We need an untethered underwater robot for our own seabed experiments. It should swim out on thrusters, land, and then walk on legs, because anything that hovers stirs up the silt we're trying to measure. We'll build two a year in our own workshop with outside suppliers, and our students will keep changing the gaits. We have to be able to take a joint off, open it and put it back between cruises. It works down to 1,000 m. That means water at 0 °C, after a wait on deck at up to 40 °C.

It carries one instrument package of up to 15 kg, mostly steel. Our packages have a 50 mm spigot and four M8 screws on 160 by 100 mm, and they need power and data. Everything we own, chargers included, runs on 48 V. Plan for five hours at an average draw of 600 W. On the ship we have 2.4 by 2.0 m of deck for it with its legs in the standing position, and the crane takes 400 kg without the package. Allow three times the weight for snatch. You can have a cradle on deck, so it needn't stand up in air.

Above all, it has to come back. If the main power dies at the bottom it must surface by itself with the package still on, even if one part of whatever brings it up gets stuck. Then we have to find it at night. This is a premium machine, and losing one would hurt far more than an expensive component. Even so, don't spend money on tooling that two a year will never pay back.

The designer's answer:

**Heavy enough to walk, light enough to come home**

At 1,000 m the sea presses with 1,025 × 9.81 × 1,000 = 10 MPa. The other two hard cases are walking with the package and a snatch on the crane.

The hull floods, so only its solid parts count in water. I trim it to 70 N heavy when empty. A 15 kg steel package adds about 130 N, which makes 200 N. If it walks on diagonal pairs, each standing foot carries 100 N.

Six legs would be steadier, but a leg with its three joints weighs about 20 kg. Two more add 40 kg, and roughly 15 kg of foam to float them. On an estimate of 355 kg that gives 410 kg, which is over the crane's limit. I take four legs with three axes each: a vertical root, a hip and a knee. The roots sit 487 mm fore and aft of the middle and 274 mm to each side.

The thigh is 420 mm long and the shank 425 mm to the sole. Standing, the thigh rises 5° and the shank leans in 6°, so the foot is 0.37 m outboard of the hip. The hip needs 100 × 0.37 = 37 N m, and the root's bearing is tilted by 100 × 0.52 = 52 N m. A fully stretched leg needs 84 N m.

**One joint, twelve times**

A dry joint looks simpler. But 10 MPa on a 60 mm shaft pushes it inward with 28 kN, and a common lip seal holds only about 0.05 MPa. I fill the joints with oil at sea pressure instead. The shaft seal then holds only a few hundredths of a MPa, and the barrel can be thin.

A 50 mm piston in the end cover follows the oil. Sixteen millimetres of filled stroke hold 31 ml. Going from 40 °C on deck to 0 °C at depth should take about 13 ml.

The motor is a frameless 70 mm unit with 0.75 N m lasting torque. Through a 160:1 strain wave reducer that is 120 N m before losses, so the reducer sets the rating: 67 N m lasting, 176 N m peak. Standing fits the lasting rating. The stretched leg fits only the peak, so gaits must not rest there. A 1 N m brake on the motor shaft holds 160 N m at the output.

A 50 × 80 × 13 crossed roller bearing takes the tilt. Over its 64 mm roller circle, 52 N m is a couple of 0.8 kN. At hip and knee the link grips both ends of the module, with a driven cheek on one side and an acetal bush on the other.

The twelve joints share one module. Only the knees differ: the line ends there, so a blanking plug replaces the outgoing connector. At root and hip, power and CAN pass through a hollow shaft on the joint's axis, and only that short loom twists. Outside, one cable runs on to the next module.

**Dry electronics, wet batteries**

The computer, modems and contactor need a dry space. An aluminium cylinder of 330 mm would need flat ends about 49 mm thick to stay at 140 MPa, and each end would weigh 11 kg. Two bought glass hemispheres, 330 mm across with a 12 mm wall, weigh 8.5 kg together. They bed on phenolic rings against an aluminium connector band, at 860 kN / 11,470 mm² = 75 MPa. The lower half and the rack come out downward once the keel fairing, payload plate and lower cradle are off.

Two oil-filled batteries of 48 V and 35 Ah lie low, fore and aft of the sphere. They hold 3,360 Wh. Two oil-filled junction boxes in the top bay give each leg and thruster its own fused way. The aft trunk carries six joints at 3 A and two thrusters at 16 A, which is 50 A behind a 60 A fuse.

**Coming back**

Four steel weights of 10.9 kg hang under the batteries. Each weighs 93 N in water. With all four gone the loaded robot is 372 − 200 = 172 N light, and with one stuck it is still 79 N light.

Electromagnets would let go by themselves when the power dies, but they draw current all day and would drop the weights on deck. I use permanent magnets released by a pulse, with a small reserve battery in the sphere to give it. Each holds 720 N, against 321 N for a weight under a threefold snatch.

About 224 litres of syntactic foam (an estimate) lift 224 × (1.025 − 0.385) = 143 kg. Most of the foam sits high and the batteries and weights sit low, which keeps the robot upright. A mast carries a strobe and radio beacon, and a satellite antenna looks out of the after deck.

**Frame, crane and thrusters**

A 12 mm deck plate runs out to the root axes, so each leg's moment enters a wide plate. Two spine walls and four bulkheads stand on it. Two 10 mm beams bridge the sphere and hold the lifting bail.

With the package and a factor of three, the pull is 370 × 9.81 × 3 = 10.9 kN. If all of it comes on one bail bolt, the beams see about 150 MPa at the bolt hole, against a yield of 276 MPa. The four M5 screws of the nearer bulkhead then take about 2.5 kN each, and yield in shear at 14.2 × 0.6 × 600 = 5.1 kN.

In air a leg's share would put 870 × 0.37 = 320 N m on each hip, so on deck the robot lies in a cradle on four acetal pads.

Two bought 750 W thrusters drive 157 mm propellers in ducts. If half of the 750 W reaches the water, the disc gives (2ρAP²)^⅓, about 175 N each.

**Making two a year**

Nothing here repays a hard tool. Most joint parts are turned, the housings in 6061 and the shafts in 316. Links and yokes are milled from 6061, and frame plates are laser cut with screws into tapped edges. The fairings are formed from ASA sheet, 4 mm thick and 8 mm at the keel, which meets the ground and guards the glass. Their screw holes are wide, except four that locate the keel, so they can grow more than the frame does. Ducts and propellers are printed, and the foam is routed in terraces. Each link has its own zinc anode, because the bearings cut it off from the hull's anodes.

**Building and servicing**

The sphere's band and upper half go on the deck first, then the spine, the lower fairing, the root joints and the batteries. The rack and lower glass follow from below. Then come the keel, thrusters, legs, lower foam, top bay, mast, bail, crown foam and upper fairing. The weights go on last. A joint opens by its screws: the encoder ring on the return shaft is small enough to pass the board and the motor shaft, so no bond has to be broken.

**Against the brief**

- Swimming out, landing and walking: missed with the full package, which it can't hold up while swimming; to be tested when empty. Each package needs its own foam, clear of the weights' way down, 130 / (9.81 × 0.64) = 21 litres at 15 kg, to keep the robot at 70 N; that adds 8 kg, takes the snatch to 11.1 kN and leaves loaded swimming to be tested. Standing takes 37 of the hip's 67 N m. A loaded foot presses on the silt with 100 N / 2,830 mm² = 35 kPa; soft silt may need wider feet, so its strength must be measured.
- 1,000 m: the glass is rated for 7,000 m, but the band's stress round its connector holes must still be worked out; to be tested under pressure.
- 0 to 40 °C: met for the joints on the oil estimate, 13 of 31 ml; batteries and junction boxes to be tested.
- Package: met, but for the bore's tolerance, for a foot of up to 220 × 160 mm; the packages' feet are still to be measured. The M8 heads reach 80 + 6.5 = 86.5 mm from the middle, so a socket at 90 mm, which starts at 82 mm, would lie under a straight-edged foot. It sits at 120 mm instead, where its plug starts at 120 − 8.5 = 111.5 mm, and the keel's 270 × 170 mm window passes both. The plate has the 50 mm bore, four M8 threads on 160 × 100 mm and a power and data socket. The bore has no tolerance yet and needs one that lets the spigots in.
- Five hours at 600 W on 48 V: to be tested. The nominal capacity gives 5.6 h, but cells at 0 °C must still give 89% of it, or be larger. Whether the present chargers suit lithium cells is still to be asked.
- Deck space: met, 2.16 × 1.79 m of 2.4 × 2.0 m.
- 400 kg: not shown. The estimate is 355 kg once the hull has drained, so it must leave the water slowly; package foam adds 8 kg, and joint stops and a second release set add more. To be summed part by part, then weighed.
- Threefold snatch: beams and screws hold by calculation; to be proof-loaded.
- Surfacing with one part stuck: with one weight stuck it is 79 N light, to be tested in a tank. The silt's hold on sunken feet must be measured too; if it is more than that, weights and foam must grow. Missed if the cable to one battery's two magnets fails, since the other two weights take off only 186 of the 200 N, or if the reserve battery or the power board fails after the main power, since then no weight lets go. Each battery's magnets need their own release board and reserve battery, armed only under water; with the package's foam, either pair then leaves it 186 − 70 = 116 N light.
- Finding it at night: beacon and antenna are fitted, but with the main batteries dead only the beacon works, on its own battery; range to be tested, and a running time that outlasts the night to be specified.
- Own repair: met, but a root joint's cable can only be unplugged with the upper fairing and the foam above it off.
- Two a year without hard tooling: met, though the three fairings need simple formers.
- Cost: not costed.

Some weak spots remain. With its weights on, the robot is always heavy, and it has no vertical thruster. Its front legs serve as fins of about 0.27 m². At 1 m/s they need a lift coefficient of 70 / (½ × 1,025 × 0.27) = 0.5 to carry the empty robot, and 1.4 with the package, which is more than a flat blade gives. So a loaded robot sinks as it swims. Empty, or with the package and its foam, its feet grip with perhaps 35 N, and a cross-current of about 0.25 m/s could slide it; with the package in the current, less is enough. The site's currents are still to be asked for; stronger ones need heavier drop weights. The legs have no hard stops, only limits in the controller, which matters when students change the gaits. Each joint needs cushioned stops that take a hit at full speed on top of the 176 N m peak. A leg can also crush a hand, and its brakes would then keep it trapped. For deck trials the robot therefore comes with a second cap for the charging socket, with a hold-to-run switch on a 5 m lead. The cap's contact is what switches the batteries on, so letting go cuts the drives, and the computer with them. The sea cap goes on only for a dive, straight after charging. With the batteries off, the reserve battery that frees the weights is flat in an hour and then needs 0.8 Ah / 0.2 A = 4 h to fill, so the charger's plug must close the same contact for that long. The stop switch stays pulled from charging to launch, to keep the drives dead. Everyone must still stay out of the legs' reach, which is 1 m from each root. To free a trapped hand, the brakes need a release that works with the motors dead. The weights also need a live power board to let go, and a live reserve battery if the main ones are dead.

Not yet in the model that follows:

- Holding up its release: package foam, second release set, joint stops, brake release and the package bore's tolerance.
- For the deck: the cradle, the charger's plug, and the second cap with its switch.

design.py (build123d, millimetres) builds the pieces and their assembly, and ends with product, the parts list, where each made piece names the folder of its shop programs. Its other words: bodies: what moves as one, the first standing still; joins: how the copies of a body hold; joints: a tree, each at 0 in the pose drawn; stops: copies that meet at the end of a range; couples: gears, screws, belts and cables; springs: their two ends; cables: drawn only; order: each copy with the way it comes from, and how far; show: about six seconds of the product at work; yearly: how many are made in a year; spec: the ratings, loads, sizes and flows of such a product; drives: what moves each axis; tools: tool points with their payload; balances: it walks, flies, swims or balances; tolerances: datums, sizes and fits that matter, by piece. Part 1 of 4:

FILE: design.py
"""Deep-sea crawling and swimming robot: a flooded hull on four legs of three axes, with two stern thrusters.

Hull pieces are drawn about the middle of the hull's widest line, with the bow at -X and port at -Y; as the robot stands, its bow points to +y.
"""
import math
from functools import cache

from build123d import *


DEPTH_RATING = 1000  # metres
PITCH = {3: 0.5, 4: 0.7, 5: 0.8, 6: 1, 8: 1.25, 10: 1.5, 12: 1.75}
CLEAR = {3: 3.4, 4: 4.5, 5: 5.5, 6: 6.6, 8: 9, 10: 11, 12: 13.5}
SMALL_PORT, POWER_PORT = (12.7, 1.27), (15.88, 1.41)  # 1/2-20 and 5/8-18 UNF bulkhead connectors
PENETRATOR_PORT, TRUNK_PORT, OIL_PORT = (10, 1), (20, 1.5), (8, 1)
EDGE_THREAD = {5: 12, 6: 17}  # depth of the threads in the edges of plates
CHAMFER = 0.4  # lead-in on every turned edge
FIT, PILOT_FIT = 0.04, 0.01  # clearances, off the shaft: of a located fit, and of the pilots that centre the reducer
CORD, GLAND_DEPTH, SLIDING_DEPTH, GLAND_WIDTH = 2, 1.5, 1.75, 2.65  # O-rings are squeezed by a quarter, the sliding one by an eighth
RUBBER, RUBBER_SET = 2, 1.7  # membranes, free and clamped


def circle_of(diameter, count, start=0):
    angles = [math.radians(start + 360 * k / count) for k in range(count)]
    return [(diameter / 2 * math.cos(a), diameter / 2 * math.sin(a)) for a in angles]


def both(points):
    """The points and their mirror images across the X axis."""
    return [(x, side * y) for x, y in points for side in ((-1, 1) if y else (1,))]


def four(points):
    """The points and their mirror images across both axes."""
    return both([(end * x, y) for x, y in points for end in ((-1, 1) if x else (1,))])


# Joint module. Z runs from the output face to the rear and +X points to the inlet
HEAD_D, BARREL_D, NOSE_D = 108, 92, 90
NOSE_Z, HEAD_Z, SPLIT_Z, MOUNT_Z = 2, 9, 32, 40
SEAL_D, SEAL_SHAFT, SEAL_W = 80, 60, 8
ROLLER_D, ROLLER_BORE, ROLLER_W, ROLLER_Z, SHIM_T = 80, 50, 13, 16, 0.5  # a shim under each ring is peeled until the ring is clamped by 0.03
RING_D, RING_Z, RING_END = 88, ROLLER_Z + ROLLER_W, 38
SPIGOT_D, DISC_T, RATIO = 30, 4, 160
CUP_Z, CUP_BOSS, CUP_BORE, CUP_SCREW, CUP_THREAD = RING_Z + DISC_T, 5, 20, 6, 13  # its eight screws hold 210 N m by friction
CUP_DOWELS, CUP_DOWEL_D, CUP_DOWEL_L, CUP_DOWEL_HOLE = circle_of(34, 4, 22.5), 4, 16, 9  # four hardened dowels between the screws bear 670 N m more in shear
CUP_DOWEL_Z = CUP_Z + CUP_BOSS - 0.5 - CUP_DOWEL_L  # they end under the screws' heads, which keep them in
SPLINE_D, SPLINE_W, SPLINE_Z, WAVE_BORE = 85, 10, 55, 17
SEAT_Z = SPLINE_Z + SPLINE_W
BALL_D, BALL_BORE, BALL_W, FRONT_BALL_Z, REAR_BALL_Z, PRELOAD_T = 42, 30, 7, 68, 98, 1.2  # the wave spring holds the rotor against the wave generator's thrust, and is solid before the encoder ring meets the board
BALL_SEAT = BALL_BORE + 0.01  # k5
STATOR_D, STATOR_BORE, STACK, STATOR_Z, ROTOR_BORE = 70, 51, 10, 82, 40
BAY_D, BAY_Z, PLATE_FACE, BRAKE_Z, BARREL_END = 84, 102, 105, 108, 146
BRAKE_D, BRAKE_BORE, BRAKE_FLATS, BRAKE_W = 60, 27, 24, 11
STANDOFF, BOARD_T, BOARD_D, BOARD_BORE = 20, 1.6, 83, 15
BOARD_Z = PLATE_FACE + STANDOFF
BUS_SOCKET_Y, MOTOR_SOCKET_X, BRAKE_SOCKET = 26, -35, (15, 33)  # motor and brake plug in under the board; the motor's Micro-Fit plug stands with its latch between brake and barrel
MOTOR_RING, OUTPUT_RING = (46, 119.5, 5), (14, 124.5, 6)  # the encoders' magnets: outside, z, width
MOTOR_RING_WEB, SHAFT_END, OUTPUT_RING_BORE = 2, 120.5, 10
RETURN_D, RETURN_BORE, RETURN_SEAT, RETURN_Z, SHAFT_BORE = 12, 8, 10, 25, 14.5  # the output's ring passes board and motor shaft when the joint is opened
RETURN_END = OUTPUT_RING[1] + OUTPUT_RING[2]
SKIRT_Z, SKIRT_GLAND_Z, SKIRT_SCREW_Z, PORT_Z, COVER_END, INLET_X = 132.5, 133.8, 141.5, 155.5, 164, 44
MOUTH_D, MOUTH_Z, MOUTH_LEAD = 85.6, 137, 2.2  # the cover's O-ring passes the screw holes free, and enters its bore by a cone of 20 degrees
TRUNNION_D, TRUNNION_END, CAP_T = 62, 198, 1.5
PISTON_D, PISTON_L, PISTON_STOP, STROKE, PISTON_CROWN = 50, 15, 163, 20, 2
RESERVE = 16  # the stroke that is filled: 31 ml, of which 380 ml of oil lose 13 from 40 C on deck to 0 C at depth
PISTON_Z, PISTON_GLAND_Z = PISTON_STOP + RESERVE, 6
SPRING_D, SPRING_WIRE, SPRING_COILS, SPRING_FREE = 34, 2, 3, 55  # 31 to 60 N, against 19 N of seal drag, keep the oil about 0.02 MPa over the sea
SPRING_FITTED = TRUNNION_END - PISTON_Z - PISTON_CROWN
OUTPUT_HOLES, OUTPUT_THREAD, OUTPUT_DOWEL, DOWEL_D = circle_of(44, 8, 22.5), 12, [(22, 0)], 5
TIE_HOLES, MOUNT_HOLES = circle_of(100, 4), circle_of(100, 4, 30) + circle_of(100, 4, 60)
MOUNT_DOWELS, MOUNT_DOWEL_D, DOWEL_PLAY = circle_of(100, 2, 45), 4, 0.2  # they take the peak torque that the screws' friction does not
SPLINE_CIRCLE = 75
CUP_HOLES, SPLINE_HOLES, WAVE_HOLES = circle_of(30, 8), circle_of(SPLINE_CIRCLE, 12), circle_of(24, 4)
SPLINE_DOWELS, SPLINE_DOWEL_D, SPLINE_DOWEL_L, SPLINE_DOWEL_HOLE = circle_of(SPLINE_CIRCLE, 2, 15), 4, 14, 7  # two hardened dowels back the circular spline's screws with 740 N m in shear
SPLINE_DOWEL_SEAT = SPLINE_DOWEL_D - 0.02  # reamed under size, since only the press fit keeps them in
BOARD_HOLES, BRAKE_HOLES, CAP_HOLES, MOTOR_RING_HOLES = circle_of(75, 3), circle_of(53, 3), circle_of(56, 3), circle_of(21, 2, 90)
SKIRT_ANGLES, FILL_ANGLE, RELIEF_ANGLE = (45, 135, 225, 315), 210, 150
PLUG_ROOM, PLUG_ROOM_Z = (65, 20), 160  # over the two bus plugs
HUB_Z = CUP_Z + 4  # where the output shaft ends

# Turned pieces: where they start, then the outside and the bore as (diameter, z up to which it runs), with the length of a cone that leads to it
BEARING_HOUSING = (NOSE_Z, [(NOSE_D, HEAD_Z), (HEAD_D, SPLIT_Z)], [(SEAL_D, NOSE_Z + SEAL_W + 0.5), (68, ROLLER_Z - SHIM_T), (ROLLER_D, RING_Z - 0.1), (RING_D, SPLIT_Z)])
BEARING_RING = (RING_Z, [(RING_D - PILOT_FIT, RING_END)], [(70, RING_END)])
OUTPUT_SHAFT = (-10, [(SPIGOT_D - FIT, 0), (SEAL_SHAFT, ROLLER_Z - SHIM_T), (ROLLER_BORE, RING_Z), (CUP_BORE - PILOT_FIT, HUB_Z)], [(RETURN_SEAT, HUB_Z)])
RETURN_SHAFT = (RETURN_Z, [(RETURN_SEAT - FIT, HUB_Z), (RETURN_D, OUTPUT_RING[1]), (OUTPUT_RING_BORE - FIT, RETURN_END)], [(RETURN_BORE, RETURN_END)])
MOTOR_HOUSING = (SPLIT_Z, [(HEAD_D, MOUNT_Z), (BARREL_D - 2 * FIT, BARREL_END)],
                 [(RING_D + 2 * GLAND_WIDTH, SPLIT_Z + GLAND_DEPTH), (RING_D, RING_END), (SPLINE_D + 1, SPLINE_Z), (SPLINE_D, SEAT_Z), (66, SEAT_Z + 1), (BALL_D - 4, FRONT_BALL_Z),
                  (BALL_D, FRONT_BALL_Z + BALL_W), (STATOR_D - 2, STATOR_Z), (STATOR_D + FIT, BAY_Z), (BAY_D, MOUTH_Z), (MOUTH_D, BARREL_END, MOUTH_LEAD)])
MOTOR_SHAFT = (SEAT_Z - 7, [(WAVE_BORE - PILOT_FIT, SEAT_Z), (BALL_SEAT, FRONT_BALL_Z + BALL_W), (34, STATOR_Z - 5), (44, STATOR_Z - 2), (ROTOR_BORE - FIT, STATOR_Z + STACK + 2), (34, REAR_BALL_Z),
                            (BALL_SEAT, BRAKE_Z + 1), (BRAKE_BORE - FIT, SHAFT_END)], [(SHAFT_BORE, SHAFT_END)])
DRIVER_PLATE = (STATOR_Z + STACK, [(STATOR_D + FIT - PILOT_FIT, BAY_Z), (BAY_D - 1, PLATE_FACE), (66, BRAKE_Z)],
                [(STATOR_D - 2.4, REAR_BALL_Z), (BALL_D, REAR_BALL_Z + BALL_W + PRELOAD_T), (BALL_D - 5, BRAKE_Z)])
END_COVER = (SKIRT_Z, [(BAY_D - 2 * FIT, MOUTH_Z + 0.8), (MOUTH_D - 2 * FIT, BARREL_END, MOUTH_LEAD), (BARREL_D - 0.4, COVER_END), (TRUNNION_D - 0.2, TRUNNION_END)],
             [(66, BARREL_END), (44, PISTON_STOP), (PISTON_D, TRUNNION_END)])
PISTON = (0, [(PISTON_D - 0.3, PISTON_L)], [(0, PISTON_CROWN), (SPRING_D + 2, PISTON_L)])

# Legs
ROOT_X, ROOT_Y = 487, 274
COXA, COXA_DROP, THIGH, SHANK = 146, 34, 420, 425
THIGH_RISE, SHANK_LEAN = 5, 6
KNEE_BEND = 90 + THIGH_RISE + SHANK_LEAN
FORK, CHEEK_T, CHEEK_R, CHEEK_END, CHEEK_HOLES = 166, 10, 48, 188, [(108, 0), (141, 0), (174, 0)]
CHEEK_DOWELS, CHEEK_DOWEL_D = [(124, 0), (158, 0)], 8
BUSH_D, BUSH_FLANGE = 68, 1.5
IDLER_BUSH = (FORK - BUSH_FLANGE, [(76, FORK), (BUSH_D + 0.1, FORK + CHEEK_T)], [(TRUNNION_D + 0.1, FORK + CHEEK_T)])
ARM_T, ARM_R, ARM_L, ARM_GAP_R, ARM_NOTCH, ARM_NOTCH_L, ARM_SCREW, ARM_DOWEL_D = 12, 55, 95, 11, 20, 50, 13, 6
ARM_SPAN = FORK - 2 * MOUNT_Z
ARM_Y = (ARM_SPAN - ARM_T) / 2
LINK_H, LINK_FLOOR, LINK_WALL, LINK_RIB, COVER_T, TAPER_X = 44, 3, 14, 12, 2, 192
LINK_TOP = LINK_H / 2 - COVER_T
THIGH_PLAN = (62, THIGH - ARM_L, 72, 8)  # start, end, half width there, corner radius
SHANK_PLAN = (92, SHANK - 50, 68, 24)
END_WALL, SOLE_WALL, LINK_CABLE_X, CABLE_HOLE = 12, 20, 222, 24  # a moulded plug passes the hole
THIGH_COVER_HOLES, SHANK_COVER_HOLES = both([(72, 75), (200, 75), (316, 65)]), both([(124, 76), (200, 75), (345, 62)])
COXA_T, COXA_R, COXA_W, COXA_TOE = 14, 38, 92, 30
LINK_ANODE, COXA_ANODE_Y = (160, 0), 22  # the bearings cut each link off from the hull's anodes, so it has its own underneath
FOOT_R, FOOT_SEAT, FOOT_POCKET = 30, 24, 22
CLEAT_W, CLEATS = 3, [(52, 22), (46, 30), (36, 38)]  # the grooves between the ring cleats: bottom diameter, z
SOLE_DROP = math.sqrt(FOOT_R**2 - (FOOT_POCKET / 2) ** 2)

# Fairings
HULL_L, HULL_W, HULL_H, SKIN = 2000, 830, 260, 4
PLAN_FULLNESS, SECTION_FULLNESS, HULL_LEAN = 2.8, 2.4, 0.033
BAY_L, BAY_W, LEDGE_Z, HATCH_L, HATCH_W, RIM_R = 1156, 236, 185, 1140, 190, 12
FAIRING_HOLE, WASHER_T = 8.5, 1.6  # the fairings grow 1.2 more than the frame over 20 K
VENT_X, VENT_Z, VENT_D = (-40, 40), 232, 10
SEAM_X, SEAM_W, SEAM_DEPTH = BAY_L / 2, 12, 1.2  # the seam between middle body and tail, formed as a crease
RIM_ANGLES, RIM_STANDOFF = (45, 72, 108, 135), (16, 40)  # screws hold the rim on standoffs in the foam: where, diameter and length
ANTENNA_X, ANTENNA_D, GAUGE_X, GAUGE_HOLE = 790, 120, -760, 76
PAN_LAP, PAN_INSET, PAN_Z, PAN_R, ROOT_HOLE = 12, 7, -90, 112, 128
KEEL_STRAIGHT, KEEL_HALF, KEEL_FLANGE, KEEL_Z, KEEL_R, KEEL_DRAFT = 640, 156, 184, -260, 40, 4
KEEL_SKIN = 8  # the keel meets the ground when the legs are folded, and guards the glass
KEEL_PILOTS, KEEL_HOLES = four([(130, 173)]), four([(400, 173), (620, 173)])  # close holes amidships locate it, wide ones let it grow
PAD_HOLES, PAN_CABLE_HOLES = four([(250, 208)]), four([(818, 90)])
REST_D, REST_H, REST_SPIGOT, REST_SEAT, SPACER_D = 40, 12, 20, 5, 14  # cradle pads and spacers bear on the deck through the skin, with 1 of play all round
REST = (-REST_H, [(REST_D, 0), (REST_SPIGOT, SKIN)], [(11, -REST_SEAT), (CLEAR[6], SKIN)])
PAYLOAD_WINDOW = (270, 170)

# Frame
DECK_T, FRAME_T, FLOOR_T = 12, 10, 8
DECK_Z = PAN_Z + SKIN
DECK_TOP = DECK_Z + DECK_T
WALL_Y, WALL_END, WALL_TOP, FLOOR_Z = 107, 600, LEDGE_Z - SKIN, 120
SPINE_HALF = WALL_Y - FRAME_T / 2
BULKHEAD_X, BULKHEAD_SCREW_Z = (210, WALL_END - FRAME_T / 2), (-52, 100)
WALL_HOLES, LEDGE_HOLES = four([(x, WALL_Y) for x in (240, 400, 565)]), four([(x, WALL_Y) for x in (190, 540)])
FLOOR_SCREW_Y = 85
FLOOR_HOLES = both([(x, FLOOR_SCREW_Y) for x in BULKHEAD_X])
BAIL_T, BAIL_BAR, BAIL_TOP, BAIL_EDGE, BAIL_PINS, BAIL_PIN_Z, BAIL_WASHER_T = 56, 52, 345, 12, (-35, 175), 220, 2.5
BEAM_Y, BEAM_SCREW_Z = (BAIL_T + FRAME_T) / 2, (92, 110)
TIP_HOLES = both([(848, 45), (874, 45)])  # the thruster beam's; the bow bracket's mirror them
ANODE_T, WALL_ANODES, BEAM_ANODES = 12, [(-394, 85), (394, 85)], both([(865, 150), (865, 250)])
BRACKET_T, BRACKET_W, BRACKET_Z, BRACKET_KNEE, BRACKET_SLOPE, BRACKET_SEAT, BRACKET_R = 5, 90, 132, 717, 20, 52, 7.5
SENSOR_HOLES, SENSOR_CABLE_SLOT = both([(0, 18)]), 14
FOAM_Y, FOAM_GAP, FOAM_SEAT, NUT_POCKET = WALL_Y + 8, 3, 178, 40
FOAM_LEVELS = {"Bilge foam": (DECK_TOP, -69, -63, -56, -48, -39, -28, -15, 0), "Waist foam": (0, 44), "Shoulder foam": (44, 58, 72, 82, 92, 102, 112, 121, 130),
               "Crown foam": tuple(range(130, 227, 8))}  # of their terraces
FOAM_END_X, FOAM_END_Y = WALL_END + 16, {DECK_TOP: 38, 0: 10, 72: 52, 130: 70}  # beyond the spine, from each of these levels up, the foam comes this near to the middle
BILGE_END_X = 775  # from here the leads fan out to their holes in the lower fairing
ROD_HOLES, ROD_BORE, TIE_ROD, FOAM_WASHER_T = four([(320, 164), (660, 140)]), 12, 280, 2.5
OVER_ROOTS, ROOT_WAYS = [(end * ROOT_X, ROOT_Y) for end in (-1, 1)], {"Shoulder foam": TRUNNION_D + 8, "Crown foam": 10}  # a depth gauge reaches each root's compensator
TRIM_R, TRIM_T, TRIM_START, TRIM_HOLES = 134, 73, 620, both([(660, 90)])  # two slabs in the keel's tail carry the thrusters' weight

# Payload plate, amidships so that a load does not pitch the robot
PAYLOAD_PLATE, PAYLOAD_Z, PAYLOAD_PILOT, PAYLOAD_HOLES, PAYLOAD_SOCKET = (344, 214), -236, 50, four([(80, 50)]), (-120, 0)  # the socket stands clear of a foot of 220 x 160
PAYLOAD_POSTS, PAYLOAD_POST_D = four([(160, 95)]), 16

# Pressure sphere and its rack
GLASS_R, GLASS_WALL, BAND_H, BAND_D, BAND_FLAT, GASKET_T, PAD_T, CRADLE_T, CRADLE_BORE = 165, 12, 40, 380, 182, 1, 5, 4, 322  # 13 inch instrument sphere
GLASS_Z = BAND_H / 2 + GASKET_T
SPHERE_WAY, LOWER_CRADLE_BORE, TAPE_T, TAPE_W = 336, 310, 3, 12  # the lower half and the rack come out downward, through deck and lower fairing
POST_L, POST_HOLES, BAND_PORT_Y = -DECK_TOP - BAND_H / 2, four([(160, 76)]), 34
LIP_Z, LIP_T, RACK_T, RACK_HOLES = -BAND_H / 2 - 4, 6, 3, circle_of(284, 4, 45)
RACK_Z = LIP_Z - RACK_T
SPHERE_BAND = (LIP_Z, [(303, -BAND_H / 2), (BAND_D, BAND_H / 2), (303, -LIP_Z)], [(272, LIP_Z + LIP_T), (296, -LIP_Z)])
SPHERE_POST = (0, [(14, POST_L)], [(CLEAR[8], POST_L)])
PAYLOAD_POST_L = DECK_Z - CRADLE_T - PAYLOAD_Z - FRAME_T
PAYLOAD_POST = (0, [(PAYLOAD_POST_D, PAYLOAD_POST_L)], [(CLEAR[8], PAYLOAD_POST_L)])
POWER_BOARD, POWER_BOARD_AT, POWER_BOARD_HOLES = (130, 90), (0, -55), four([(59, 39)])
POWER_SOCKETS = {"48 V in": (-58, 14), "reserve": (57, -12), "stop switch": (-56, -14), "CAN": (-42, 36), "leak probe": (40, 36)}
COIL_SOCKETS = {name: (x, -34) for name, x in (("MAIN", -42), ("DROP1", -12), ("DROP2", 6), ("DROP3", 24), ("DROP4", 42))}
RACK_UNITS = {  # centre, size, half the distance of its two screws, side of the rack
    "Mission computer": ((-50, 48), (100, 80, 36), 35, 1), "Inertial unit": ((26, 40), (44, 44, 24), 15, 1), "Acoustic modem": ((78, 44), (50, 72, 22), 18, 1),
    "Satellite modem": ((28, 92), (44, 40, 18), 15, 1), "Main contactor": ((-30, -50), (50, 50, 58), 15, -1), "DC converter": ((28, -50), (50, 62, 24), 18, -1),
    "Fuse block": ((0, -103), (100, 36, 30), 35, -1), "Reserve battery": ((-30, 98), (70, 36, 50), 20, -1), "Leak probe": ((0, 0), (30, 12, 142), 9, -1)}
RACK_WIRE_HOLES, RACK_WIRE_HOLE = [(-105, -22), (105, -22)], 40

# Batteries and ballast
BATTERY_X, BATTERY, BATTERY_WALL, BATTERY_FLOOR, BATTERY_LID_T = 405, (408, 238, 104), 20, 24, 10
BATTERY_LID_HOLES, BATTERY_MOUNT_HOLES, BATTERY_PORT = four([(196, 37), (194, 109), (116, 111), (39, 111)]), four([(150, 82)]), (0, 0)
BATTERY_OIL_PORTS, CELL_RECESS, SEAL_LAND = both([(0, 42)]), 10, 5.5
INSERT_D, INSERT_L, INSERT_HEAD, INSERT_FLANGE = 10, 12, 12, 1.5  # the lid is drawn down on the inserts' flanges, which set the membrane's squeeze at a quarter
CASE_TOP = DECK_Z - BATTERY_LID_T - INSERT_FLANGE
RELEASE_D, RELEASE_H, RELEASE_GRIP, RELEASE_SOCKET = 70, 45, 37, (186, -40)
BALLAST_X, BALLAST_D, BALLAST_H, BALLAST_SEAT = (-104, 104), 200, 50, 37  # 11 kg each, flush with the keel; the tapered seat centres it on its magnet and cannot jam
BALLAST = (-BALLAST_H, [(BALLAST_D, 0)], [(0, -BALLAST_SEAT), (RELEASE_D + 2, 2 - BALLAST_SEAT), (RELEASE_D + 14, 0, BALLAST_SEAT - 4)])
LOG_X, LOG_L, LOG_D, ALTIMETER_D = 690, 172, 100, 56

# Top bay
BOX_X, BOX, BOX_WALL, BOX_FLOOR, BOX_LID_T = 310, (180, 140, 50), 14, 12, 8
BOX_Z = FLOOR_Z + FLOOR_T
BOX_LID_HOLES, BOX_MOUNT_HOLES = four([(83, 63), (0, 63), (83, 0)]), four([(55, 63)])
TRUNK_AT, BOX_PORTS = (-22, 36), [(-22, -36), (22, -36), (-22, 0), (22, 0), (22, 36)]
LID_PORTS, BOX_OIL_PORTS, STRIP_HOLES = both([(60, 14), (60, 42)]), both([(38, 42)]), both([(-58, 48)])
STRIP_W, STRIP_H, STRIP_WAYS, STRIP_PITCH = 32, 24, 10, 8.5
MAST_X, MAST_TOP, CAGE_D, CAGE_ROD, CAGE_RING_T, CAGE_RINGS, MAST_FOOT_T = 510, 590, 116, 6, 4, (586, 548), 5
CAGE_RODS, MAST_HOLES, POLE_D, POLE_WALL, POLE_TOP = circle_of(102, 4), circle_of(74, 4, 45), 32, 3, 415
POLE_SCREW_DROP, SPIDER_DROP, GROMMET_HOLE, SWITCH_AT, SLOT_X = 22, 10, CABLE_HOLE, (545, 67), 428

# Thrusters and bow sensors
THRUSTER_X, THRUSTER_Y, THRUSTER_D, THRUSTER_L, THRUSTER_RISE = 960, 365, 76, 130, 48
THRUSTER_FEET, DUCT_HOLES = both([(850, 12), (880, 12)]), circle_of(56, 4, 45)
DUCT_D, DUCT_BORE, DUCT_L, DUCT_FLANGE, STRUTS = 196, 164, 90, 8, 4
PROP_Z, PROP_HUB, PROP_L, PROP_PITCH, BLADES, PROP_SHAFT, PROP_FLATS = 26, 40, 36, 160, 4, 10, 8
BLADE_SECTIONS = [(15, 32, 7), (30, 42, 5.5), (46, 50, 4.5), (62, 52, 3.6), (76, 42, 3)]  # radius, chord, thickness
BLADE_EDGE_R = 0.8  # both edges are round, so that it thrusts alike both ways
CONE_L, CONE_SEAT = 58, 60
BOW_UNITS = {  # centre, diameter, length, side of the bracket
    "Lamp": ((-1058, 0), 60, 96, 1), "Camera": ((-985, -42), 56, 110, -1), "Sonar": ((-975, 44), 76, 100, -1)}
BOW_FOOT, BOW_SCREW = 8, 13
FLOAT_D = 112

KNEE_Z = (SHANK - FOOT_R + SOLE_DROP) * math.cos(math.radians(SHANK_LEAN)) + FOOT_POCKET / 2 * math.sin(math.radians(SHANK_LEAN))
SEAM_Z = KNEE_Z - THIGH * math.sin(math.radians(THIGH_RISE)) + COXA_DROP + MOUNT_Z - DECK_Z

UP, DOWN = (Align.CENTER, Align.CENTER, Align.MIN), (Align.CENTER, Align.CENTER, Align.MAX)


def spots(points, z=0, way=1):
    """Places on the level z whose own Z points up (1) or down (-1), toward the screw's head."""
    return [Pos(x, y, z) * Rot(0 if way > 0 else 180, 0, 0) for x, y in points]


def facing(origin, normal):
    return Plane(origin, z_dir=normal).location


def radial(angle, radius, z):
    return Rot(0, 0, angle) * Pos(radius, 0, z) * Rot(0, 90, 0)


def tap_drill(d, pitch):
    steps = 20 if d < 14 else 4
    return round((d - pitch) * steps) / steps


def drill(places, d, depth):
    with Locations(*places):
        Cylinder(d / 2, depth, align=DOWN, mode=Mode.SUBTRACT)


def tap(places, d, depth):
    """Blind threads; the tap drill runs three pitches further."""
    drill(places, d, depth)
    drill(places, tap_drill(d, PITCH[d]), depth + 3 * PITCH[d])


def port(places, thread, depth, through):
    """Fine threads whose tap drill runs on into the room behind."""
    drill(places, thread[0], depth)
    drill(places, tap_drill(*thread), through)


def countersink(places, d, depth, across=None):
    """Clearance holes for ISO 10642 heads."""
    across = across or 2.24 * d
    with Locations(*(p * Pos(0, 0, 0.2) * Rot(0, 0, 40) for p in places)):
        Cone(1, across / 2 + 0.2, across / 2 - 0.8, align=DOWN, mode=Mode.SUBTRACT)
    drill([p * Rot(0, 0, 40) for p in places], CLEAR[d], depth)


def half_section(start, outside, bore, edge=CHAMFER):
    """Corners (radius, z) of a turned piece, up the outside and back down the bore, with its outer corners chamfered."""
    def stairs(steps):
        starts = [start, *(step[1] for step in steps)]
        return [p for (d, z, *cone), z0 in zip(steps, starts) for p in (Vector(d / 2, z0 + sum(cone)), Vector(d / 2, z))]
    corners, out = stairs(outside) + stairs(bore)[::-1], []
    for before, p, after in zip(corners[-1:] + corners, corners, corners[1:] + corners[:1]):
        a, b = before - p, after - p
        if b.cross(a).Z > 0 and abs(a.dot(b)) < 1e-6 and p.X > 0 and min(a.length, b.length) > 3.2 * edge:
            out += [p + a.normalized() * edge, p + b.normalized() * edge]
        else:
            out.append(p)
    return [(p.X, p.Y) for p in out]


def turned(corners, mode=Mode.ADD):
    with BuildSketch(Plane.XZ) as section:
        Polygon(*corners, align=None)
    revolve(section.sketch, Axis.Z, mode=mode)


def sleeve(outside, bore, z0, z1, edge=0.3, mode=Mode.ADD):
    turned(half_section(z0, [(outside, z1)], [(bore, z1)], edge if edge else math.inf), mode)


def hexagon(across, z, height, mode=Mode.ADD):
    with BuildSketch(Plane.XY.offset(z)) as section:
        RegularPolygon(across / 2, 6, major_radius=False)
    extrude(section.sketch, height, mode=mode)


def flatted(d, across, z, length, mode=Mode.ADD):
    """A shaft's section with two flats, which face along X."""
    with BuildSketch(Plane.XY.offset(z)) as section:
        Circle(d / 2)
        Rectangle(across, d, mode=Mode.INTERSECT)
    extrude(section.sketch, length, mode=mode)


def symmetric(points):
    """A closed outline from its half above the X axis."""
    return points + [(x, -y) for x, y in reversed(points) if y]


def holes(points, d):
    with Locations(*points):
        Circle(d / 2, mode=Mode.SUBTRACT)


def windows(points, length, width, radius):
    with Locations(*points):
        RectangleRounded(length, width, radius, mode=Mode.SUBTRACT)


# ---------------------------------------------------------------- joint module

def make_bearing_housing():
    with BuildPart() as housing:
        turned(half_section(*BEARING_HOUSING))
        drill(spots(TIE_HOLES + MOUNT_HOLES, SPLIT_Z), CLEAR[4], SPLIT_Z - HEAD_Z)
    return housing.part


def make_bearing_ring():
    """Clamps the crossed roller bearing's outer ring and pilots the two housings on each other."""
    with BuildPart() as ring:
        turned(half_section(*BEARING_RING))
    return ring.part


def make_output_shaft():
    with BuildPart() as shaft:
        turned(half_section(*OUTPUT_SHAFT))
        port(spots([(0, 0)], OUTPUT_SHAFT[0], -1), SMALL_PORT, 12, 16)
        tap(spots(OUTPUT_HOLES, 0, -1), 6, OUTPUT_THREAD)
        drill(spots(OUTPUT_DOWEL, 0, -1), DOWEL_D, 8)
        tap(spots(CUP_HOLES, RING_Z), CUP_SCREW, CUP_THREAD)
        drill(spots(CUP_DOWELS, RING_Z), CUP_DOWEL_D, CUP_DOWEL_HOLE)
    return shaft.part


def make_clamp_disc():
    with BuildPart() as disc:
        with BuildSketch(Plane.XY.offset(RING_Z)):
            Circle(SEAL_SHAFT / 2 - 0.5)
            holes([(0, 0)], CUP_BORE + 0.7)
            holes(CUP_HOLES, CLEAR[CUP_SCREW])
            holes(CUP_DOWELS, CUP_DOWEL_D)
        extrude(amount=DISC_T)
    return disc.part


def make_return_shaft():
    """Brings the output's angle back to the driver board, and carries the loom to the next joint."""
    with BuildPart() as shaft:
        turned(half_section(*RETURN_SHAFT))
    return shaft.part


SKIRT_SINK = 7  # countersinks on the round barrel, so that the heads lie under it
SKIRT_SPOTS = [radial(a, BARREL_D / 2 - FIT, SKIRT_SCREW_Z) for a in SKIRT_ANGLES]


def make_motor_housing():
    with BuildPart() as housing:
        turned(half_section(*MOTOR_HOUSING))
        drill(spots(MOUNT_HOLES, MOUNT_Z), CLEAR[4], MOUNT_Z - SPLIT_Z)
        drill(spots(TIE_HOLES, MOUNT_Z), 4, MOUNT_Z - SPLIT_Z)
        drill(spots(MOUNT_DOWELS, MOUNT_Z), MOUNT_DOWEL_D, MOUNT_Z - SPLIT_Z)
        tap(spots(SPLINE_HOLES, SEAT_Z, -1), 4, 7)
        drill(spots(SPLINE_DOWELS, SEAT_Z, -1), SPLINE_DOWEL_SEAT, SPLINE_DOWEL_HOLE)
        tap(spots(BOARD_HOLES, BAY_Z), 3, 6)
        countersink(SKIRT_SPOTS, 3, 5, SKIRT_SINK)
    return housing.part


def make_motor_shaft():
    with BuildPart() as shaft:
        turned(half_section(*MOTOR_SHAFT))
        tap(spots(WAVE_HOLES, SEAT_Z, -1), 3, 7)
        with Locations(*spots(four([((BRAKE_FLATS - FIT) / 2 + 2, 0)]), BRAKE_Z + 1)):  # two flats drive the brake's disc
            Box(4, BRAKE_BORE, SHAFT_END - BRAKE_Z, align=UP, mode=Mode.SUBTRACT)
        tap(spots(MOTOR_RING_HOLES, SHAFT_END), 3, 7)
    return shaft.part


LEAD_NOTCH = (-39, 0), 24, 16  # centre, length and width of the way for the motor's leads and their plug's tail


def make_driver_plate():
    """Clamps the stator, and carries the rear bearing and the brake."""
    with BuildPart() as plate:
        turned(half_section(*DRIVER_PLATE))
        drill(spots(BOARD_HOLES, PLATE_FACE), CLEAR[3], PLATE_FACE - BAY_Z)
        drill(spots(BRAKE_HOLES, BRAKE_Z), 3, BRAKE_Z - REAR_BALL_Z)
        with BuildSketch(Plane.XY.offset(BRAKE_Z)):
            with Locations(LEAD_NOTCH[0]):
                SlotOverall(*LEAD_NOTCH[1:])
        extrude(amount=DRIVER_PLATE[0] - BRAKE_Z, mode=Mode.SUBTRACT)
    return plate.part


def make_driver_board():
    with BuildPart() as board:
        with BuildSketch():
            Circle(BOARD_D / 2)
            holes([(0, 0)], BOARD_BORE)
            holes(BOARD_HOLES, 3.2)
        extrude(amount=BOARD_T)
    return board.part


INLET_SPOT = radial(0, INLET_X, PORT_Z)
OIL_SPOTS = [radial(a, BARREL_D / 2 - 0.2, PORT_Z) for a in (FILL_ANGLE, RELIEF_ANGLE)]
SKIRT_THREADS = [radial(a, MOUTH_D / 2 - FIT, SKIRT_SCREW_Z) for a in SKIRT_ANGLES]
SKIRT_GLAND = (BAY_D - 2 * GLAND_DEPTH, SKIRT_GLAND_Z)
PISTON_GLAND = (PISTON_D - 2 * SLIDING_DEPTH, PISTON_GLAND_Z)


def gland(bottom, z):
    sleeve(bottom + 10, bottom, z, z + GLAND_WIDTH, 0, Mode.SUBTRACT)


def make_end_cover():
    """Closes the driver's bay; its trunnion is the compensator's cylinder and carries the idler cheek."""
    with BuildPart() as cover:
        turned(half_section(*END_COVER))
        gland(*SKIRT_GLAND)
        with Locations((INLET_X, 0, BARREL_END)):
            Box(10, BARREL_D, COVER_END - BARREL_END, align=(Align.MIN, Align.CENTER, Align.MIN), mode=Mode.SUBTRACT)
        with BuildSketch(Plane.XY.offset(BARREL_END)):
            SlotOverall(*PLUG_ROOM, rotation=90)
        extrude(amount=PLUG_ROOM_Z - BARREL_END, mode=Mode.SUBTRACT)
        port([INLET_SPOT], SMALL_PORT, 12, 26)
        port(OIL_SPOTS, OIL_PORT, 10, 26)
        tap(SKIRT_THREADS, 3, 6)
        tap(spots(CAP_HOLES, TRUNNION_END), 3, 7.5)
    return cover.part


def make_compensator_piston():
    with BuildPart() as piston:
        turned(half_section(*PISTON))
        gland(*PISTON_GLAND)
    return piston.part


def make_compensator_spring():
    with BuildPart() as spring:
        sleeve(SPRING_D, SPRING_D - 2 * SPRING_WIRE, 0, SPRING_FITTED, 0)
    return spring.part


def make_compensator_cap():
    with BuildPart() as cap:
        with BuildSketch():
            Circle(TRUNNION_D / 2 - 0.25)
            holes(CAP_HOLES, CLEAR[3])
            holes([(0, 0), *circle_of(45, 3, 60)], 7)  # the sea reaches the piston here, and a depth gauge reads its reserve
        extrude(amount=CAP_T)
    return cap.part


# ---------------------------------------------------------------- legs

def teardrop(radius, x, half):
    """A disc about the origin with tangents to two corners at (x, +-half)."""
    angle = math.atan2(half, x) + math.acos(radius / math.hypot(x, half))
    touch = (radius * math.cos(angle), radius * math.sin(angle))
    with BuildSketch() as shape:
        with BuildLine():
            ThreePointArc(touch, (-radius, 0), (touch[0], -touch[1]))
            Polyline((touch[0], -touch[1]), (x, -half), (x, half), touch)
        make_face()
    return shape.sketch


def arm_screws(x, z=0):
    """The four screws that draw a joint arm against a wall, with their heads toward -X."""
    return [facing((x, y, z + dz), (-1, 0, 0)) for y, dz in four([(ARM_Y, ARM_SCREW)])]


def arm_dowels(x, z=0):
    """The two dowels that locate it, pointing out of the wall along +X."""
    return [facing((x, side * ARM_Y, z), (1, 0, 0)) for side in (-1, 1)]


ARM_END_SPOTS, ARM_DOWEL_SPOTS, ARM_CABLE_SPOT = ([facing((ARM_L, y, ARM_SPAN / 2 + z), (1, 0, 0)) for y, z in points] for points in (four([(ARM_SCREW, ARM_Y)]), both([(0, ARM_Y)]), [(0, 0)]))


def make_joint_arm():
    """A yoke whose two eyes are bored in line for a module's barrel; the notch passes its connector and cable."""
    with BuildPart() as arm:
        with BuildSketch():
            add(teardrop(ARM_R, ARM_L, LINK_H / 2))
            holes([(0, 0)], BARREL_D)
            with Locations((BARREL_D / 2, 0)):
                SlotOverall(ARM_NOTCH_L, ARM_NOTCH, mode=Mode.SUBTRACT)
        extrude(amount=ARM_SPAN)
        with BuildSketch(Plane.XZ):  # the gap between the eyes
            with Locations((ARM_L - ARM_T, ARM_SPAN / 2)):
                RectangleRounded(2 * ARM_L, ARM_SPAN - 2 * ARM_T, ARM_GAP_R, align=(Align.MAX, Align.CENTER))
        extrude(amount=ARM_R, both=True, mode=Mode.SUBTRACT)
        drill(spots(MOUNT_HOLES, 0, -1), 4, ARM_T)
        drill(spots(MOUNT_DOWELS, 0, -1), MOUNT_DOWEL_D + DOWEL_PLAY, ARM_T)
        tap(ARM_END_SPOTS, 6, EDGE_THREAD[6])
        drill(ARM_DOWEL_SPOTS, ARM_DOWEL_D + DOWEL_PLAY, 12)
        drill(ARM_CABLE_SPOT, CABLE_HOLE, ARM_T)
    return arm.part


def cheek_outline():
    with BuildSketch() as outline:
        add(teardrop(CHEEK_R, CHEEK_HOLES[0][0], LINK_H / 2))
        Polygon(*symmetric([(0, LINK_H / 2), (CHEEK_END, LINK_H / 2)])[::-1], align=None)
        fillet(outline.vertices().group_by(Axis.X)[-1], 12)
        holes(CHEEK_HOLES, CLEAR[8])
    return outline.sketch


def make_drive_cheek():
    with BuildPart() as cheek:
        with BuildSketch():
            add(cheek_outline())
            holes([(0, 0)], SPIGOT_D)
            holes(OUTPUT_HOLES, CLEAR[6])
            holes(OUTPUT_DOWEL, DOWEL_D)
            holes(CHEEK_DOWELS, CHEEK_DOWEL_D + DOWEL_PLAY)
        extrude(amount=CHEEK_T)
    return cheek.part


def make_idler_cheek():
    with BuildPart() as cheek:
        with BuildSketch():
            add(cheek_outline())
            holes([(0, 0)], BUSH_D)
        extrude(amount=CHEEK_T)
    return cheek.part


def make_idler_bush():
    with BuildPart() as bush:
        turned(half_section(*IDLER_BUSH))
    return bush.part


COXA_BACK, COXA_RECESS = COXA - ARM_L - END_WALL, 58
COXA_CABLE_SPOT = facing((COXA - ARM_L, 0, -COXA_DROP), (1, 0, 0))
COXA_ANODE, COXA_FOOT = (COXA_BACK + END_WALL / 2, COXA_ANODE_Y), -COXA_DROP - COXA_TOE


def make_coxa_bracket():
    """Hangs under the root's output and carries the hip's arm"""
    with BuildPart() as bracket:
        extrude(teardrop(COXA_R, COXA_BACK, COXA_W / 2), -COXA_T)
        with Locations((COXA_BACK, 0, 0)):
            Box(END_WALL, COXA_W, -COXA_FOOT, align=(Align.MIN, Align.CENTER, Align.MAX))
        drill(spots([(0, 0)], -COXA_T, -1), COXA_RECESS, COXA_T - CHEEK_T)
        drill(spots([(0, 0)]), SPIGOT_D, COXA_T)
        drill(spots(OUTPUT_HOLES), CLEAR[6], COXA_T)
        drill(spots(OUTPUT_DOWEL), DOWEL_D, COXA_T)
        drill(arm_screws(COXA_BACK, -COXA_DROP), CLEAR[6], END_WALL)
        drill(arm_dowels(COXA - ARM_L, -COXA_DROP), ARM_DOWEL_D, END_WALL)
        drill([COXA_CABLE_SPOT], CABLE_HOLE, END_WALL)
        tap(spots([COXA_ANODE], COXA_FOOT, -1), 6, 14)
    return bracket.part


def link_outline(start, end, half, radius):
    with BuildSketch() as outline:
        Polygon(*symmetric([(start, FORK / 2), (TAPER_X, FORK / 2), (end, half)])[::-1], align=None)
        fillet(outline.vertices().group_by(Axis.X)[-1], radius)
        fillet(outline.vertices().group_by(Axis.X)[0], 5)
    return outline.sketch


CHEEK_SPOTS, CHEEK_DOWEL_SPOTS = ([facing((x, s * FORK / 2, 0), (0, s, 0)) for x, _ in points for s in (-1, 1)] for points in (CHEEK_HOLES, CHEEK_DOWELS))
LINK_DRAINS = both([(LINK_CABLE_X + 30, 25)])
THIGH_END_SPOT, SOLE_SPOT = (facing((plan[1], 0, 0), (1, 0, 0)) for plan in (THIGH_PLAN, SHANK_PLAN))
THIGH_SIDE_SPOTS = [facing((LINK_CABLE_X, s * FORK / 2, 0), (0, s, 0)) for s in (-1, 1)]


def link_tray(plan, end_wall, rib_end, cover_holes):
    """A hollow link with a middle rib, tapped for its cheeks, its cover and its anode. It floods."""
    start, end, half, _ = plan
    with BuildSketch(Plane.XY.offset(-LINK_H / 2)) as outline:
        add(link_outline(*plan))
    extrude(outline.sketch, LINK_H - COVER_T)
    with BuildSketch(Plane.XY.offset(LINK_TOP)) as pocket:
        side = FORK / 2 - LINK_WALL
        Polygon(*symmetric([(rib_end, LINK_RIB / 2), (start + 6, LINK_RIB / 2), (start + 6, side), (TAPER_X, side), (end - end_wall, half - LINK_WALL)])[::-1], align=None)
        fillet([v for v in pocket.vertices() if v.X not in (TAPER_X, rib_end)], 9)
    extrude(pocket.sketch, COVER_T + LINK_FLOOR - LINK_H, mode=Mode.SUBTRACT)
    drill(CHEEK_SPOTS, 8, LINK_WALL)
    drill(CHEEK_DOWEL_SPOTS, CHEEK_DOWEL_D, LINK_WALL)
    tap(spots(cover_holes, LINK_TOP), 4, 9)
    tap(spots([LINK_ANODE], -LINK_H / 2, -1), 6, 14)
    drill(spots(LINK_DRAINS, LINK_FLOOR - LINK_H / 2), 10, LINK_FLOOR)


def make_thigh_body():
    start, end = THIGH_PLAN[:2]
    with BuildPart() as body:
        link_tray(THIGH_PLAN, END_WALL, TAPER_X - 12, THIGH_COVER_HOLES)
        drill(arm_screws(end - END_WALL), CLEAR[6], END_WALL)
        drill(arm_dowels(end), ARM_DOWEL_D, END_WALL)
        drill(arm_screws(start), 8, 6)  # the key reaches the arm's screws here
        drill([THIGH_END_SPOT], CABLE_HOLE, END_WALL)
        drill(THIGH_SIDE_SPOTS, CABLE_HOLE, LINK_WALL + 8)
    return body.part


def make_shank_body():
    with BuildPart() as body:
        link_tray(SHANK_PLAN, SOLE_WALL, SHANK_PLAN[1] - 70, SHANK_COVER_HOLES)
        drill([SOLE_SPOT], 10, SOLE_WALL)
    return body.part


def link_cover(plan, cover_holes):
    with BuildPart() as cover:
        with BuildSketch():
            add(link_outline(plan[0] + 0.4, plan[1] - 0.4, *plan[2:]) & Rectangle(2 * SHANK, FORK - 1, mode=Mode.PRIVATE))
            holes(cover_holes, CLEAR[4])
        extrude(amount=COVER_T)
    return cover.part


def make_thigh_cover():
    return link_cover(THIGH_PLAN, THIGH_COVER_HOLES)


def make_shank_cover():
    return link_cover(SHANK_PLAN, SHANK_COVER_HOLES)


FOOT_NECK = SHANK - SHANK_PLAN[1] - FOOT_R


def make_foot():
    """A replaceable polyurethane dome on one central bolt, with ring cleats that bite into the silt"""
    with BuildPart() as foot:
        Cylinder(FOOT_R, FOOT_NECK, align=UP)
        with Locations((0, 0, FOOT_NECK)):
            Sphere(FOOT_R, arc_size1=0, align=None)
        for bottom, z in CLEATS:
            sleeve(2 * FOOT_R + 2, bottom, z, z + CLEAT_W, 0, Mode.SUBTRACT)
        drill(spots([(0, 0)], FOOT_NECK + FOOT_R), FOOT_POCKET, FOOT_NECK + FOOT_R - FOOT_SEAT)
        drill(spots([(0, 0)], FOOT_SEAT), CLEAR[10], FOOT_SEAT)
    return foot.part


# ---------------------------------------------------------------- fairings, formed from ASA sheet

def waterline(half_length, half_width, z=0, inset=0):
    """The hull's outline in plan: an ellipse with fuller shoulders, moved inward by inset."""
    points, n = [], PLAN_FULLNESS
    for c, s in circle_of(2, 40):
        r = (abs(c) ** n + abs(s) ** n) ** (-1 / n)
        normal = Vector(math.copysign(abs(c) ** (n - 1), c) / half_length, math.copysign(abs(s) ** (n - 1), s) / half_width).normalized()
        points.append(Vector(half_length * r * c, half_width * r * s, z) - normal * inset)
    return Face(Wire(Edge.make_spline(points, periodic=True, parameters=list(range(41)))))


def hull_share(height):
    """How much of its length and width the hull keeps at that share of its height."""
    return (1 - height**SECTION_FULLNESS) ** (1 / SECTION_FULLNESS) * (1 - HULL_LEAN * height)


def inside_by(wall, half, z):
    """What is left of a half length or width at the height z, under a skin of even thickness."""
    return min(half * hull_share((z + wall * s) / HULL_H) - wall * c for c, s in circle_of(2, 360)[:91])


HEIGHTS = [s / (c**SECTION_FULLNESS + s**SECTION_FULLNESS) ** (1 / SECTION_FULLNESS) for c, s in circle_of(2, 60)[:15]]  # of the hull's sections, as shares


def on_hull(angle, z, wall=0):
    """A point of the waterline at the height z, under a skin of even thickness."""
    (c, s), = circle_of(2, 1, angle)
    r = (abs(c) ** PLAN_FULLNESS + abs(s) ** PLAN_FULLNESS) ** (-1 / PLAN_FULLNESS)
    return Vector(inside_by(wall, HULL_L / 2, z) * r * c, inside_by(wall, HULL_W / 2, z) * r * s, z)


def seam(hull):
    """What the crease takes from one flank, from under the rim up to the bay's corner, where it runs out."""
    sections = []
    for k, (c, s) in enumerate(circle_of(2, 62)[:11]):
        corners = []
        for along, out in ((-SEAM_W, SEAM_DEPTH), (0, -SEAM_DEPTH), (SEAM_W, SEAM_DEPTH)):
            p, normal = max(hull.find_intersection_points(Axis((SEAM_X + along, 0, 1), (0, c, s))), key=lambda hit: hit[0].Y)
            corners.append(p + normal * (out + 2 * SEAM_DEPTH * (k == 10)) - Vector(0, 0, 6 * (k == 0)))
        sections.append(Face(Wire.make_polygon(corners)))
    with BuildPart() as crease:
        loft(sections)
    return crease.part


@cache
def upper_body(wall):
    """The upper hull with its sunken bay and its seam, smaller all round by wall."""
    with BuildPart() as bay:
        with BuildSketch(Plane.XY.offset(LEDGE_Z - wall)):
            RectangleRounded(BAY_L + 1.9 * wall, BAY_W + 1.9 * wall, 14 + 0.95 * wall)
        extrude(amount=100, taper=-3)
        fillet(bay.faces().sort_by(Axis.Z)[0].edges(), 4 + wall)
    with BuildPart() as body:
        loft([waterline(inside_by(wall, HULL_L / 2, z), inside_by(wall, HULL_W / 2, z), z) for z in ((HULL_H - wall) * h for h in HEIGHTS)])
        crease = seam(body.part)
        add([crease, crease.mirror(Plane.XZ)], mode=Mode.SUBTRACT)
        add(bay.part, mode=Mode.SUBTRACT)
        rim = [e for e in body.edges().filter_by(GeomType.BSPLINE) if e.bounding_box().min.Z > LEDGE_Z + 15 and e.bounding_box().max.X < WALL_END and abs(e.center().Y) < BAY_W / 2 + 8]
        fillet(rim, RIM_R - wall)
    return body.part


def upper_openings():
    with BuildSketch() as openings:
        RectangleRounded(HATCH_L, HATCH_W, 12)
        with Locations((ANTENNA_X - 2, 0)):
            Circle(ANTENNA_D / 2 + 3)
        with Locations((GAUGE_X, 0)):
            Circle(GAUGE_HOLE / 2)
    return openings.sketch


VENT_SPOTS = [facing((x, s * (BAY_W / 2 + 2), VENT_Z), (0, -s, 0)) for x in VENT_X for s in (-1, 1)]
RIM_Z = HULL_H * HEIGHTS[1]
RIM_SPOTS = [facing(on_hull(a, RIM_Z), (on_hull(a + 1, RIM_Z) - on_hull(a - 1, RIM_Z)).cross(on_hull(a, RIM_Z + 5) - on_hull(a, RIM_Z - 5))) for a in RIM_ANGLES]  # to starboard
BOTH_RIMS = [Rot(0, 0, a) * p for a in (0, 180) for p in RIM_SPOTS]


def make_upper_fairing():
    outside, inside = upper_body(0), upper_body(SKIN)
    with BuildPart() as fairing:
        add(outside)
        add(inside, mode=Mode.SUBTRACT)
        extrude(upper_openings(), HULL_H, mode=Mode.SUBTRACT)
        drill(spots(LEDGE_HOLES, LEDGE_Z), FAIRING_HOLE, SKIN)
        drill([p * Pos(0, 0, 1) for p in BOTH_RIMS], FAIRING_HOLE, SKIN + 2)
        drill(VENT_SPOTS, VENT_D, 2 * SKIN)  # the air under the crown escapes into the bay
    return fairing.part


PAN_CENTRE = PAN_LAP + PAN_R * math.sin(math.radians(3))  # of the bilge's arc, which leaves 3 degrees of draft at the rim


def pan_inset(z, wall):
    return PAN_INSET + PAN_R - math.sqrt((PAN_R - wall) ** 2 - (PAN_CENTRE - z) ** 2)

@cache
def pan_body(wall):
    first, last = (math.asin((PAN_CENTRE - z) / (PAN_R - wall)) for z in (PAN_LAP, PAN_Z + wall))
    levels = [PAN_CENTRE - (PAN_R - wall) * math.sin(first + (last - first) * k / 7) for k in range(8)]
    with BuildPart() as body:
        loft([waterline(HULL_L / 2, HULL_W / 2, z, pan_inset(z, wall)) for z in levels])
        fillet(body.faces().sort_by(Axis.Z)[0].edges(), 40 - wall)
    return body.part


def pan_openings():
    with BuildSketch() as openings:
        SlotCenterToCenter(2 * KEEL_STRAIGHT, 2 * KEEL_HALF)
        Circle(SPHERE_WAY / 2 + 2)
        with Locations(*four([(ROOT_X, ROOT_Y)])):
            Circle(ROOT_HOLE / 2)
    return openings.sketch


SPACER_HOLES = four(TIP_HOLES[1::2])
PAN_HOLES = ((KEEL_PILOTS + KEEL_HOLES, FAIRING_HOLE), (SPACER_HOLES, SPACER_D + 2), (PAD_HOLES, REST_SPIGOT + 2), (PAN_CABLE_HOLES, CABLE_HOLE))


def make_lower_fairing():
    """Its rim laps inside the upper fairing; its flat bottom lets the legs fold under the hull."""
    outside, inside = pan_body(0), pan_body(SKIN)
    with BuildPart() as fairing:
        add(outside)
        add(inside, mode=Mode.SUBTRACT)
        extrude(pan_openings(), PAN_Z, mode=Mode.SUBTRACT)
        for points, d in PAN_HOLES:
            drill(spots(points, DECK_Z), d, SKIN)
    return fairing.part


def keel_body(wall, flange=KEEL_FLANGE):
    """The keel's tub under its flange, smaller all round by wall."""
    top, bottom, lean = PAN_Z - KEEL_SKIN + wall, KEEL_Z + wall, math.tan(math.radians(KEEL_DRAFT))
    side = lambda z: KEEL_HALF - wall + (z - PAN_Z + KEEL_SKIN) * lean
    with BuildSketch(Plane.YZ.offset(KEEL_STRAIGHT)) as section:
        Polygon((0, bottom), (side(bottom), bottom), (side(top), top), (flange, top), (flange, top + KEEL_SKIN), (0, top + KEEL_SKIN), align=None)
        fillet([v for v in section.vertices() if 0 < v.X < KEEL_HALF and v.Y < bottom + 1], KEEL_R - wall)
        fillet([v for v in section.vertices() if 0 < v.X < flange - 1 and v.Y > top - 1], 5 + wall)
    with BuildPart() as body:
        revolve(section.sketch, Axis((KEEL_STRAIGHT, 0, 0), (0, 0, -1)), 90)
        extrude(section.sketch, KEEL_STRAIGHT, dir=(-1, 0, 0))
        mirror(about=Plane.XZ)
        mirror(about=Plane.YZ)
    return body.part


def keel_openings():
    with BuildSketch() as openings:
        with Locations(*four([(BATTERY_X, 0)])):
            SlotCenterToCenter(BALLAST_X[1] - BALLAST_X[0], BALLAST_D + 10)
        RectangleRounded(*PAYLOAD_WINDOW, 20)
        with Locations((-LOG_X, 0)):
            Circle(LOG_D / 2 + 3)
        with Locations((LOG_X, 0)):
            Circle(ALTIMETER_D / 2 + 3)
    return openings.sketch


def make_keel_fairing():
    outside, inside = keel_body(0), keel_body(KEEL_SKIN)
    with BuildPart() as fairing:
        add(outside)
        add(inside, mode=Mode.SUBTRACT)
        extrude(keel_openings(), KEEL_Z, mode=Mode.SUBTRACT)
        drill(spots(KEEL_PILOTS, PAN_Z), CLEAR[6], KEEL_SKIN)
        drill(spots(KEEL_HOLES, PAN_Z), FAIRING_HOLE, KEEL_SKIN)
    return fairing.part


def foam_plan(name, low, high):
    """A terrace of one side's foam, as large as the fairings let it be."""
    share, inset = hull_share(high / (HULL_H - SKIN)), FOAM_GAP + SKIN
    if low < PAN_LAP:
        share, inset = min(1, hull_share(max(high, 0) / (HULL_H - SKIN)) + 0.015), FOAM_GAP + pan_inset(low, SKIN)
    length, inboard = share * HULL_L - 2 * inset - 40, FOAM_Y
    if low >= FOAM_SEAT:  # beside the bay
        length, inboard = min(length - 120, 2 * WALL_END), BAY_W / 2 + 12
    with BuildSketch() as room:
        with Locations((0, inboard)):
            Rectangle(length, HULL_W, align=(Align.CENTER, Align.MIN))
        if low < FOAM_SEAT:
            far, near = BILGE_END_X if low < 0 else length / 2, max((z, y) for z, y in FOAM_END_Y.items() if z <= low)[1]
            with Locations(*((end * (far + FOAM_END_X) / 2, near) for end in (-1, 1))):
                Rectangle(far - FOAM_END_X, HULL_W / 2, align=(Align.CENTER, Align.MIN))
            fillet([v for v in room.vertices() if abs(v.Y - inboard) < 0.01 and abs(v.X) < length / 2 - 1], 11)
    with BuildSketch() as plan:
        add(waterline(share * HULL_L / 2, share * HULL_W / 2, 0, inset))
        add(room.sketch, mode=Mode.INTERSECT)
        holes([(0, 0)], 2 * GLASS_R - 70 if name == "Crown foam" else BAND_D + 6)
        for x, y in OVER_ROOTS:
            if low < 0:  # a hole for the root's barrel, with a notch that passes its connector
                holes([(x, y)], BARREL_D + 6)
                with Locations((x, y - BARREL_D / 2)):
                    SlotOverall(40, 24, rotation=90, mode=Mode.SUBTRACT)
            elif low == 0:  # a bay for its cover, open inboard for its cable
                with Locations((x, 0)):
                    SlotCenterToCenter(2 * ROOT_Y - 8, HEAD_D, rotation=90, mode=Mode.SUBTRACT)
    return plan.sketch


def terraces(name):
    levels = FOAM_LEVELS[name]
    return [(low, high, foam_plan(name, low, high)) for low, high in zip(levels, levels[1:])]


STANDOFF_SPOTS = [p * Pos(0, 0, -SKIN - 0.2) for p in RIM_SPOTS]


def foam_slab(name):
    steps, top = terraces(name), FOAM_LEVELS[name][-1]
    with BuildPart() as slab:
        for low, high, plan in steps:
            extrude(Pos(0, 0, low) * plan, high - low, dir=(0, 0, 1))
        drill(spots(ROD_HOLES, top), ROD_BORE, TIE_ROD)
        if top > FOAM_SEAT:
            drill(spots(ROD_HOLES, top), NUT_POCKET, top - FOAM_SEAT)
        if name in ROOT_WAYS:
            drill(spots(OVER_ROOTS, top), ROOT_WAYS[name], TIE_ROD)
        if name == "Waist foam":
            drill(STANDOFF_SPOTS, *RIM_STANDOFF)
    return slab.part


def make_bilge_foam():
    return foam_slab("Bilge foam")


def make_waist_foam():
    return foam_slab("Waist foam")


def make_shoulder_foam():
    return foam_slab("Shoulder foam")


def make_crown_foam():
    return foam_slab("Crown foam")


def make_trim_foam():
    """Its slot passes the altimeter and its lead"""
    with BuildPart() as slab:
        with BuildSketch():
            with Locations((KEEL_STRAIGHT, 0)):
                Circle(TRIM_R)
            with Locations((TRIM_START, 0)):
                Rectangle(2 * TRIM_R, 2 * TRIM_R, align=(Align.MAX, Align.CENTER), mode=Mode.SUBTRACT)
            with Locations((LOG_X + TRIM_R / 2, 0)):
                SlotCenterToCenter(TRIM_R, ALTIMETER_D + 6, mode=Mode.SUBTRACT)
            holes(TRIM_HOLES, CLEAR[8])
        extrude(amount=TRIM_T)
    return slab.part


# ---------------------------------------------------------------- frame

ROOT_PLACES = [Pos(x, y) * Rot(0, 0, math.copysign(90, y)) for x, y in four([(ROOT_X, ROOT_Y)])]  # +X points outboard
FAIRING_HOLES, RELEASE_SOCKETS = KEEL_PILOTS + KEEL_HOLES + PAD_HOLES + SPACER_HOLES, [(end * RELEASE_SOCKET[0], end * RELEASE_SOCKET[1]) for end in (-1, 1)]
HANGER_HOLES = [(end * centre + x, y) for end in (-1, 1) for centre, points in ((BATTERY_X, BATTERY_MOUNT_HOLES), (LOG_X, SENSOR_HOLES)) for x, y in points]


def shifted(points, x, y=0):
    return [(x + u, y + v) for u, v in points]
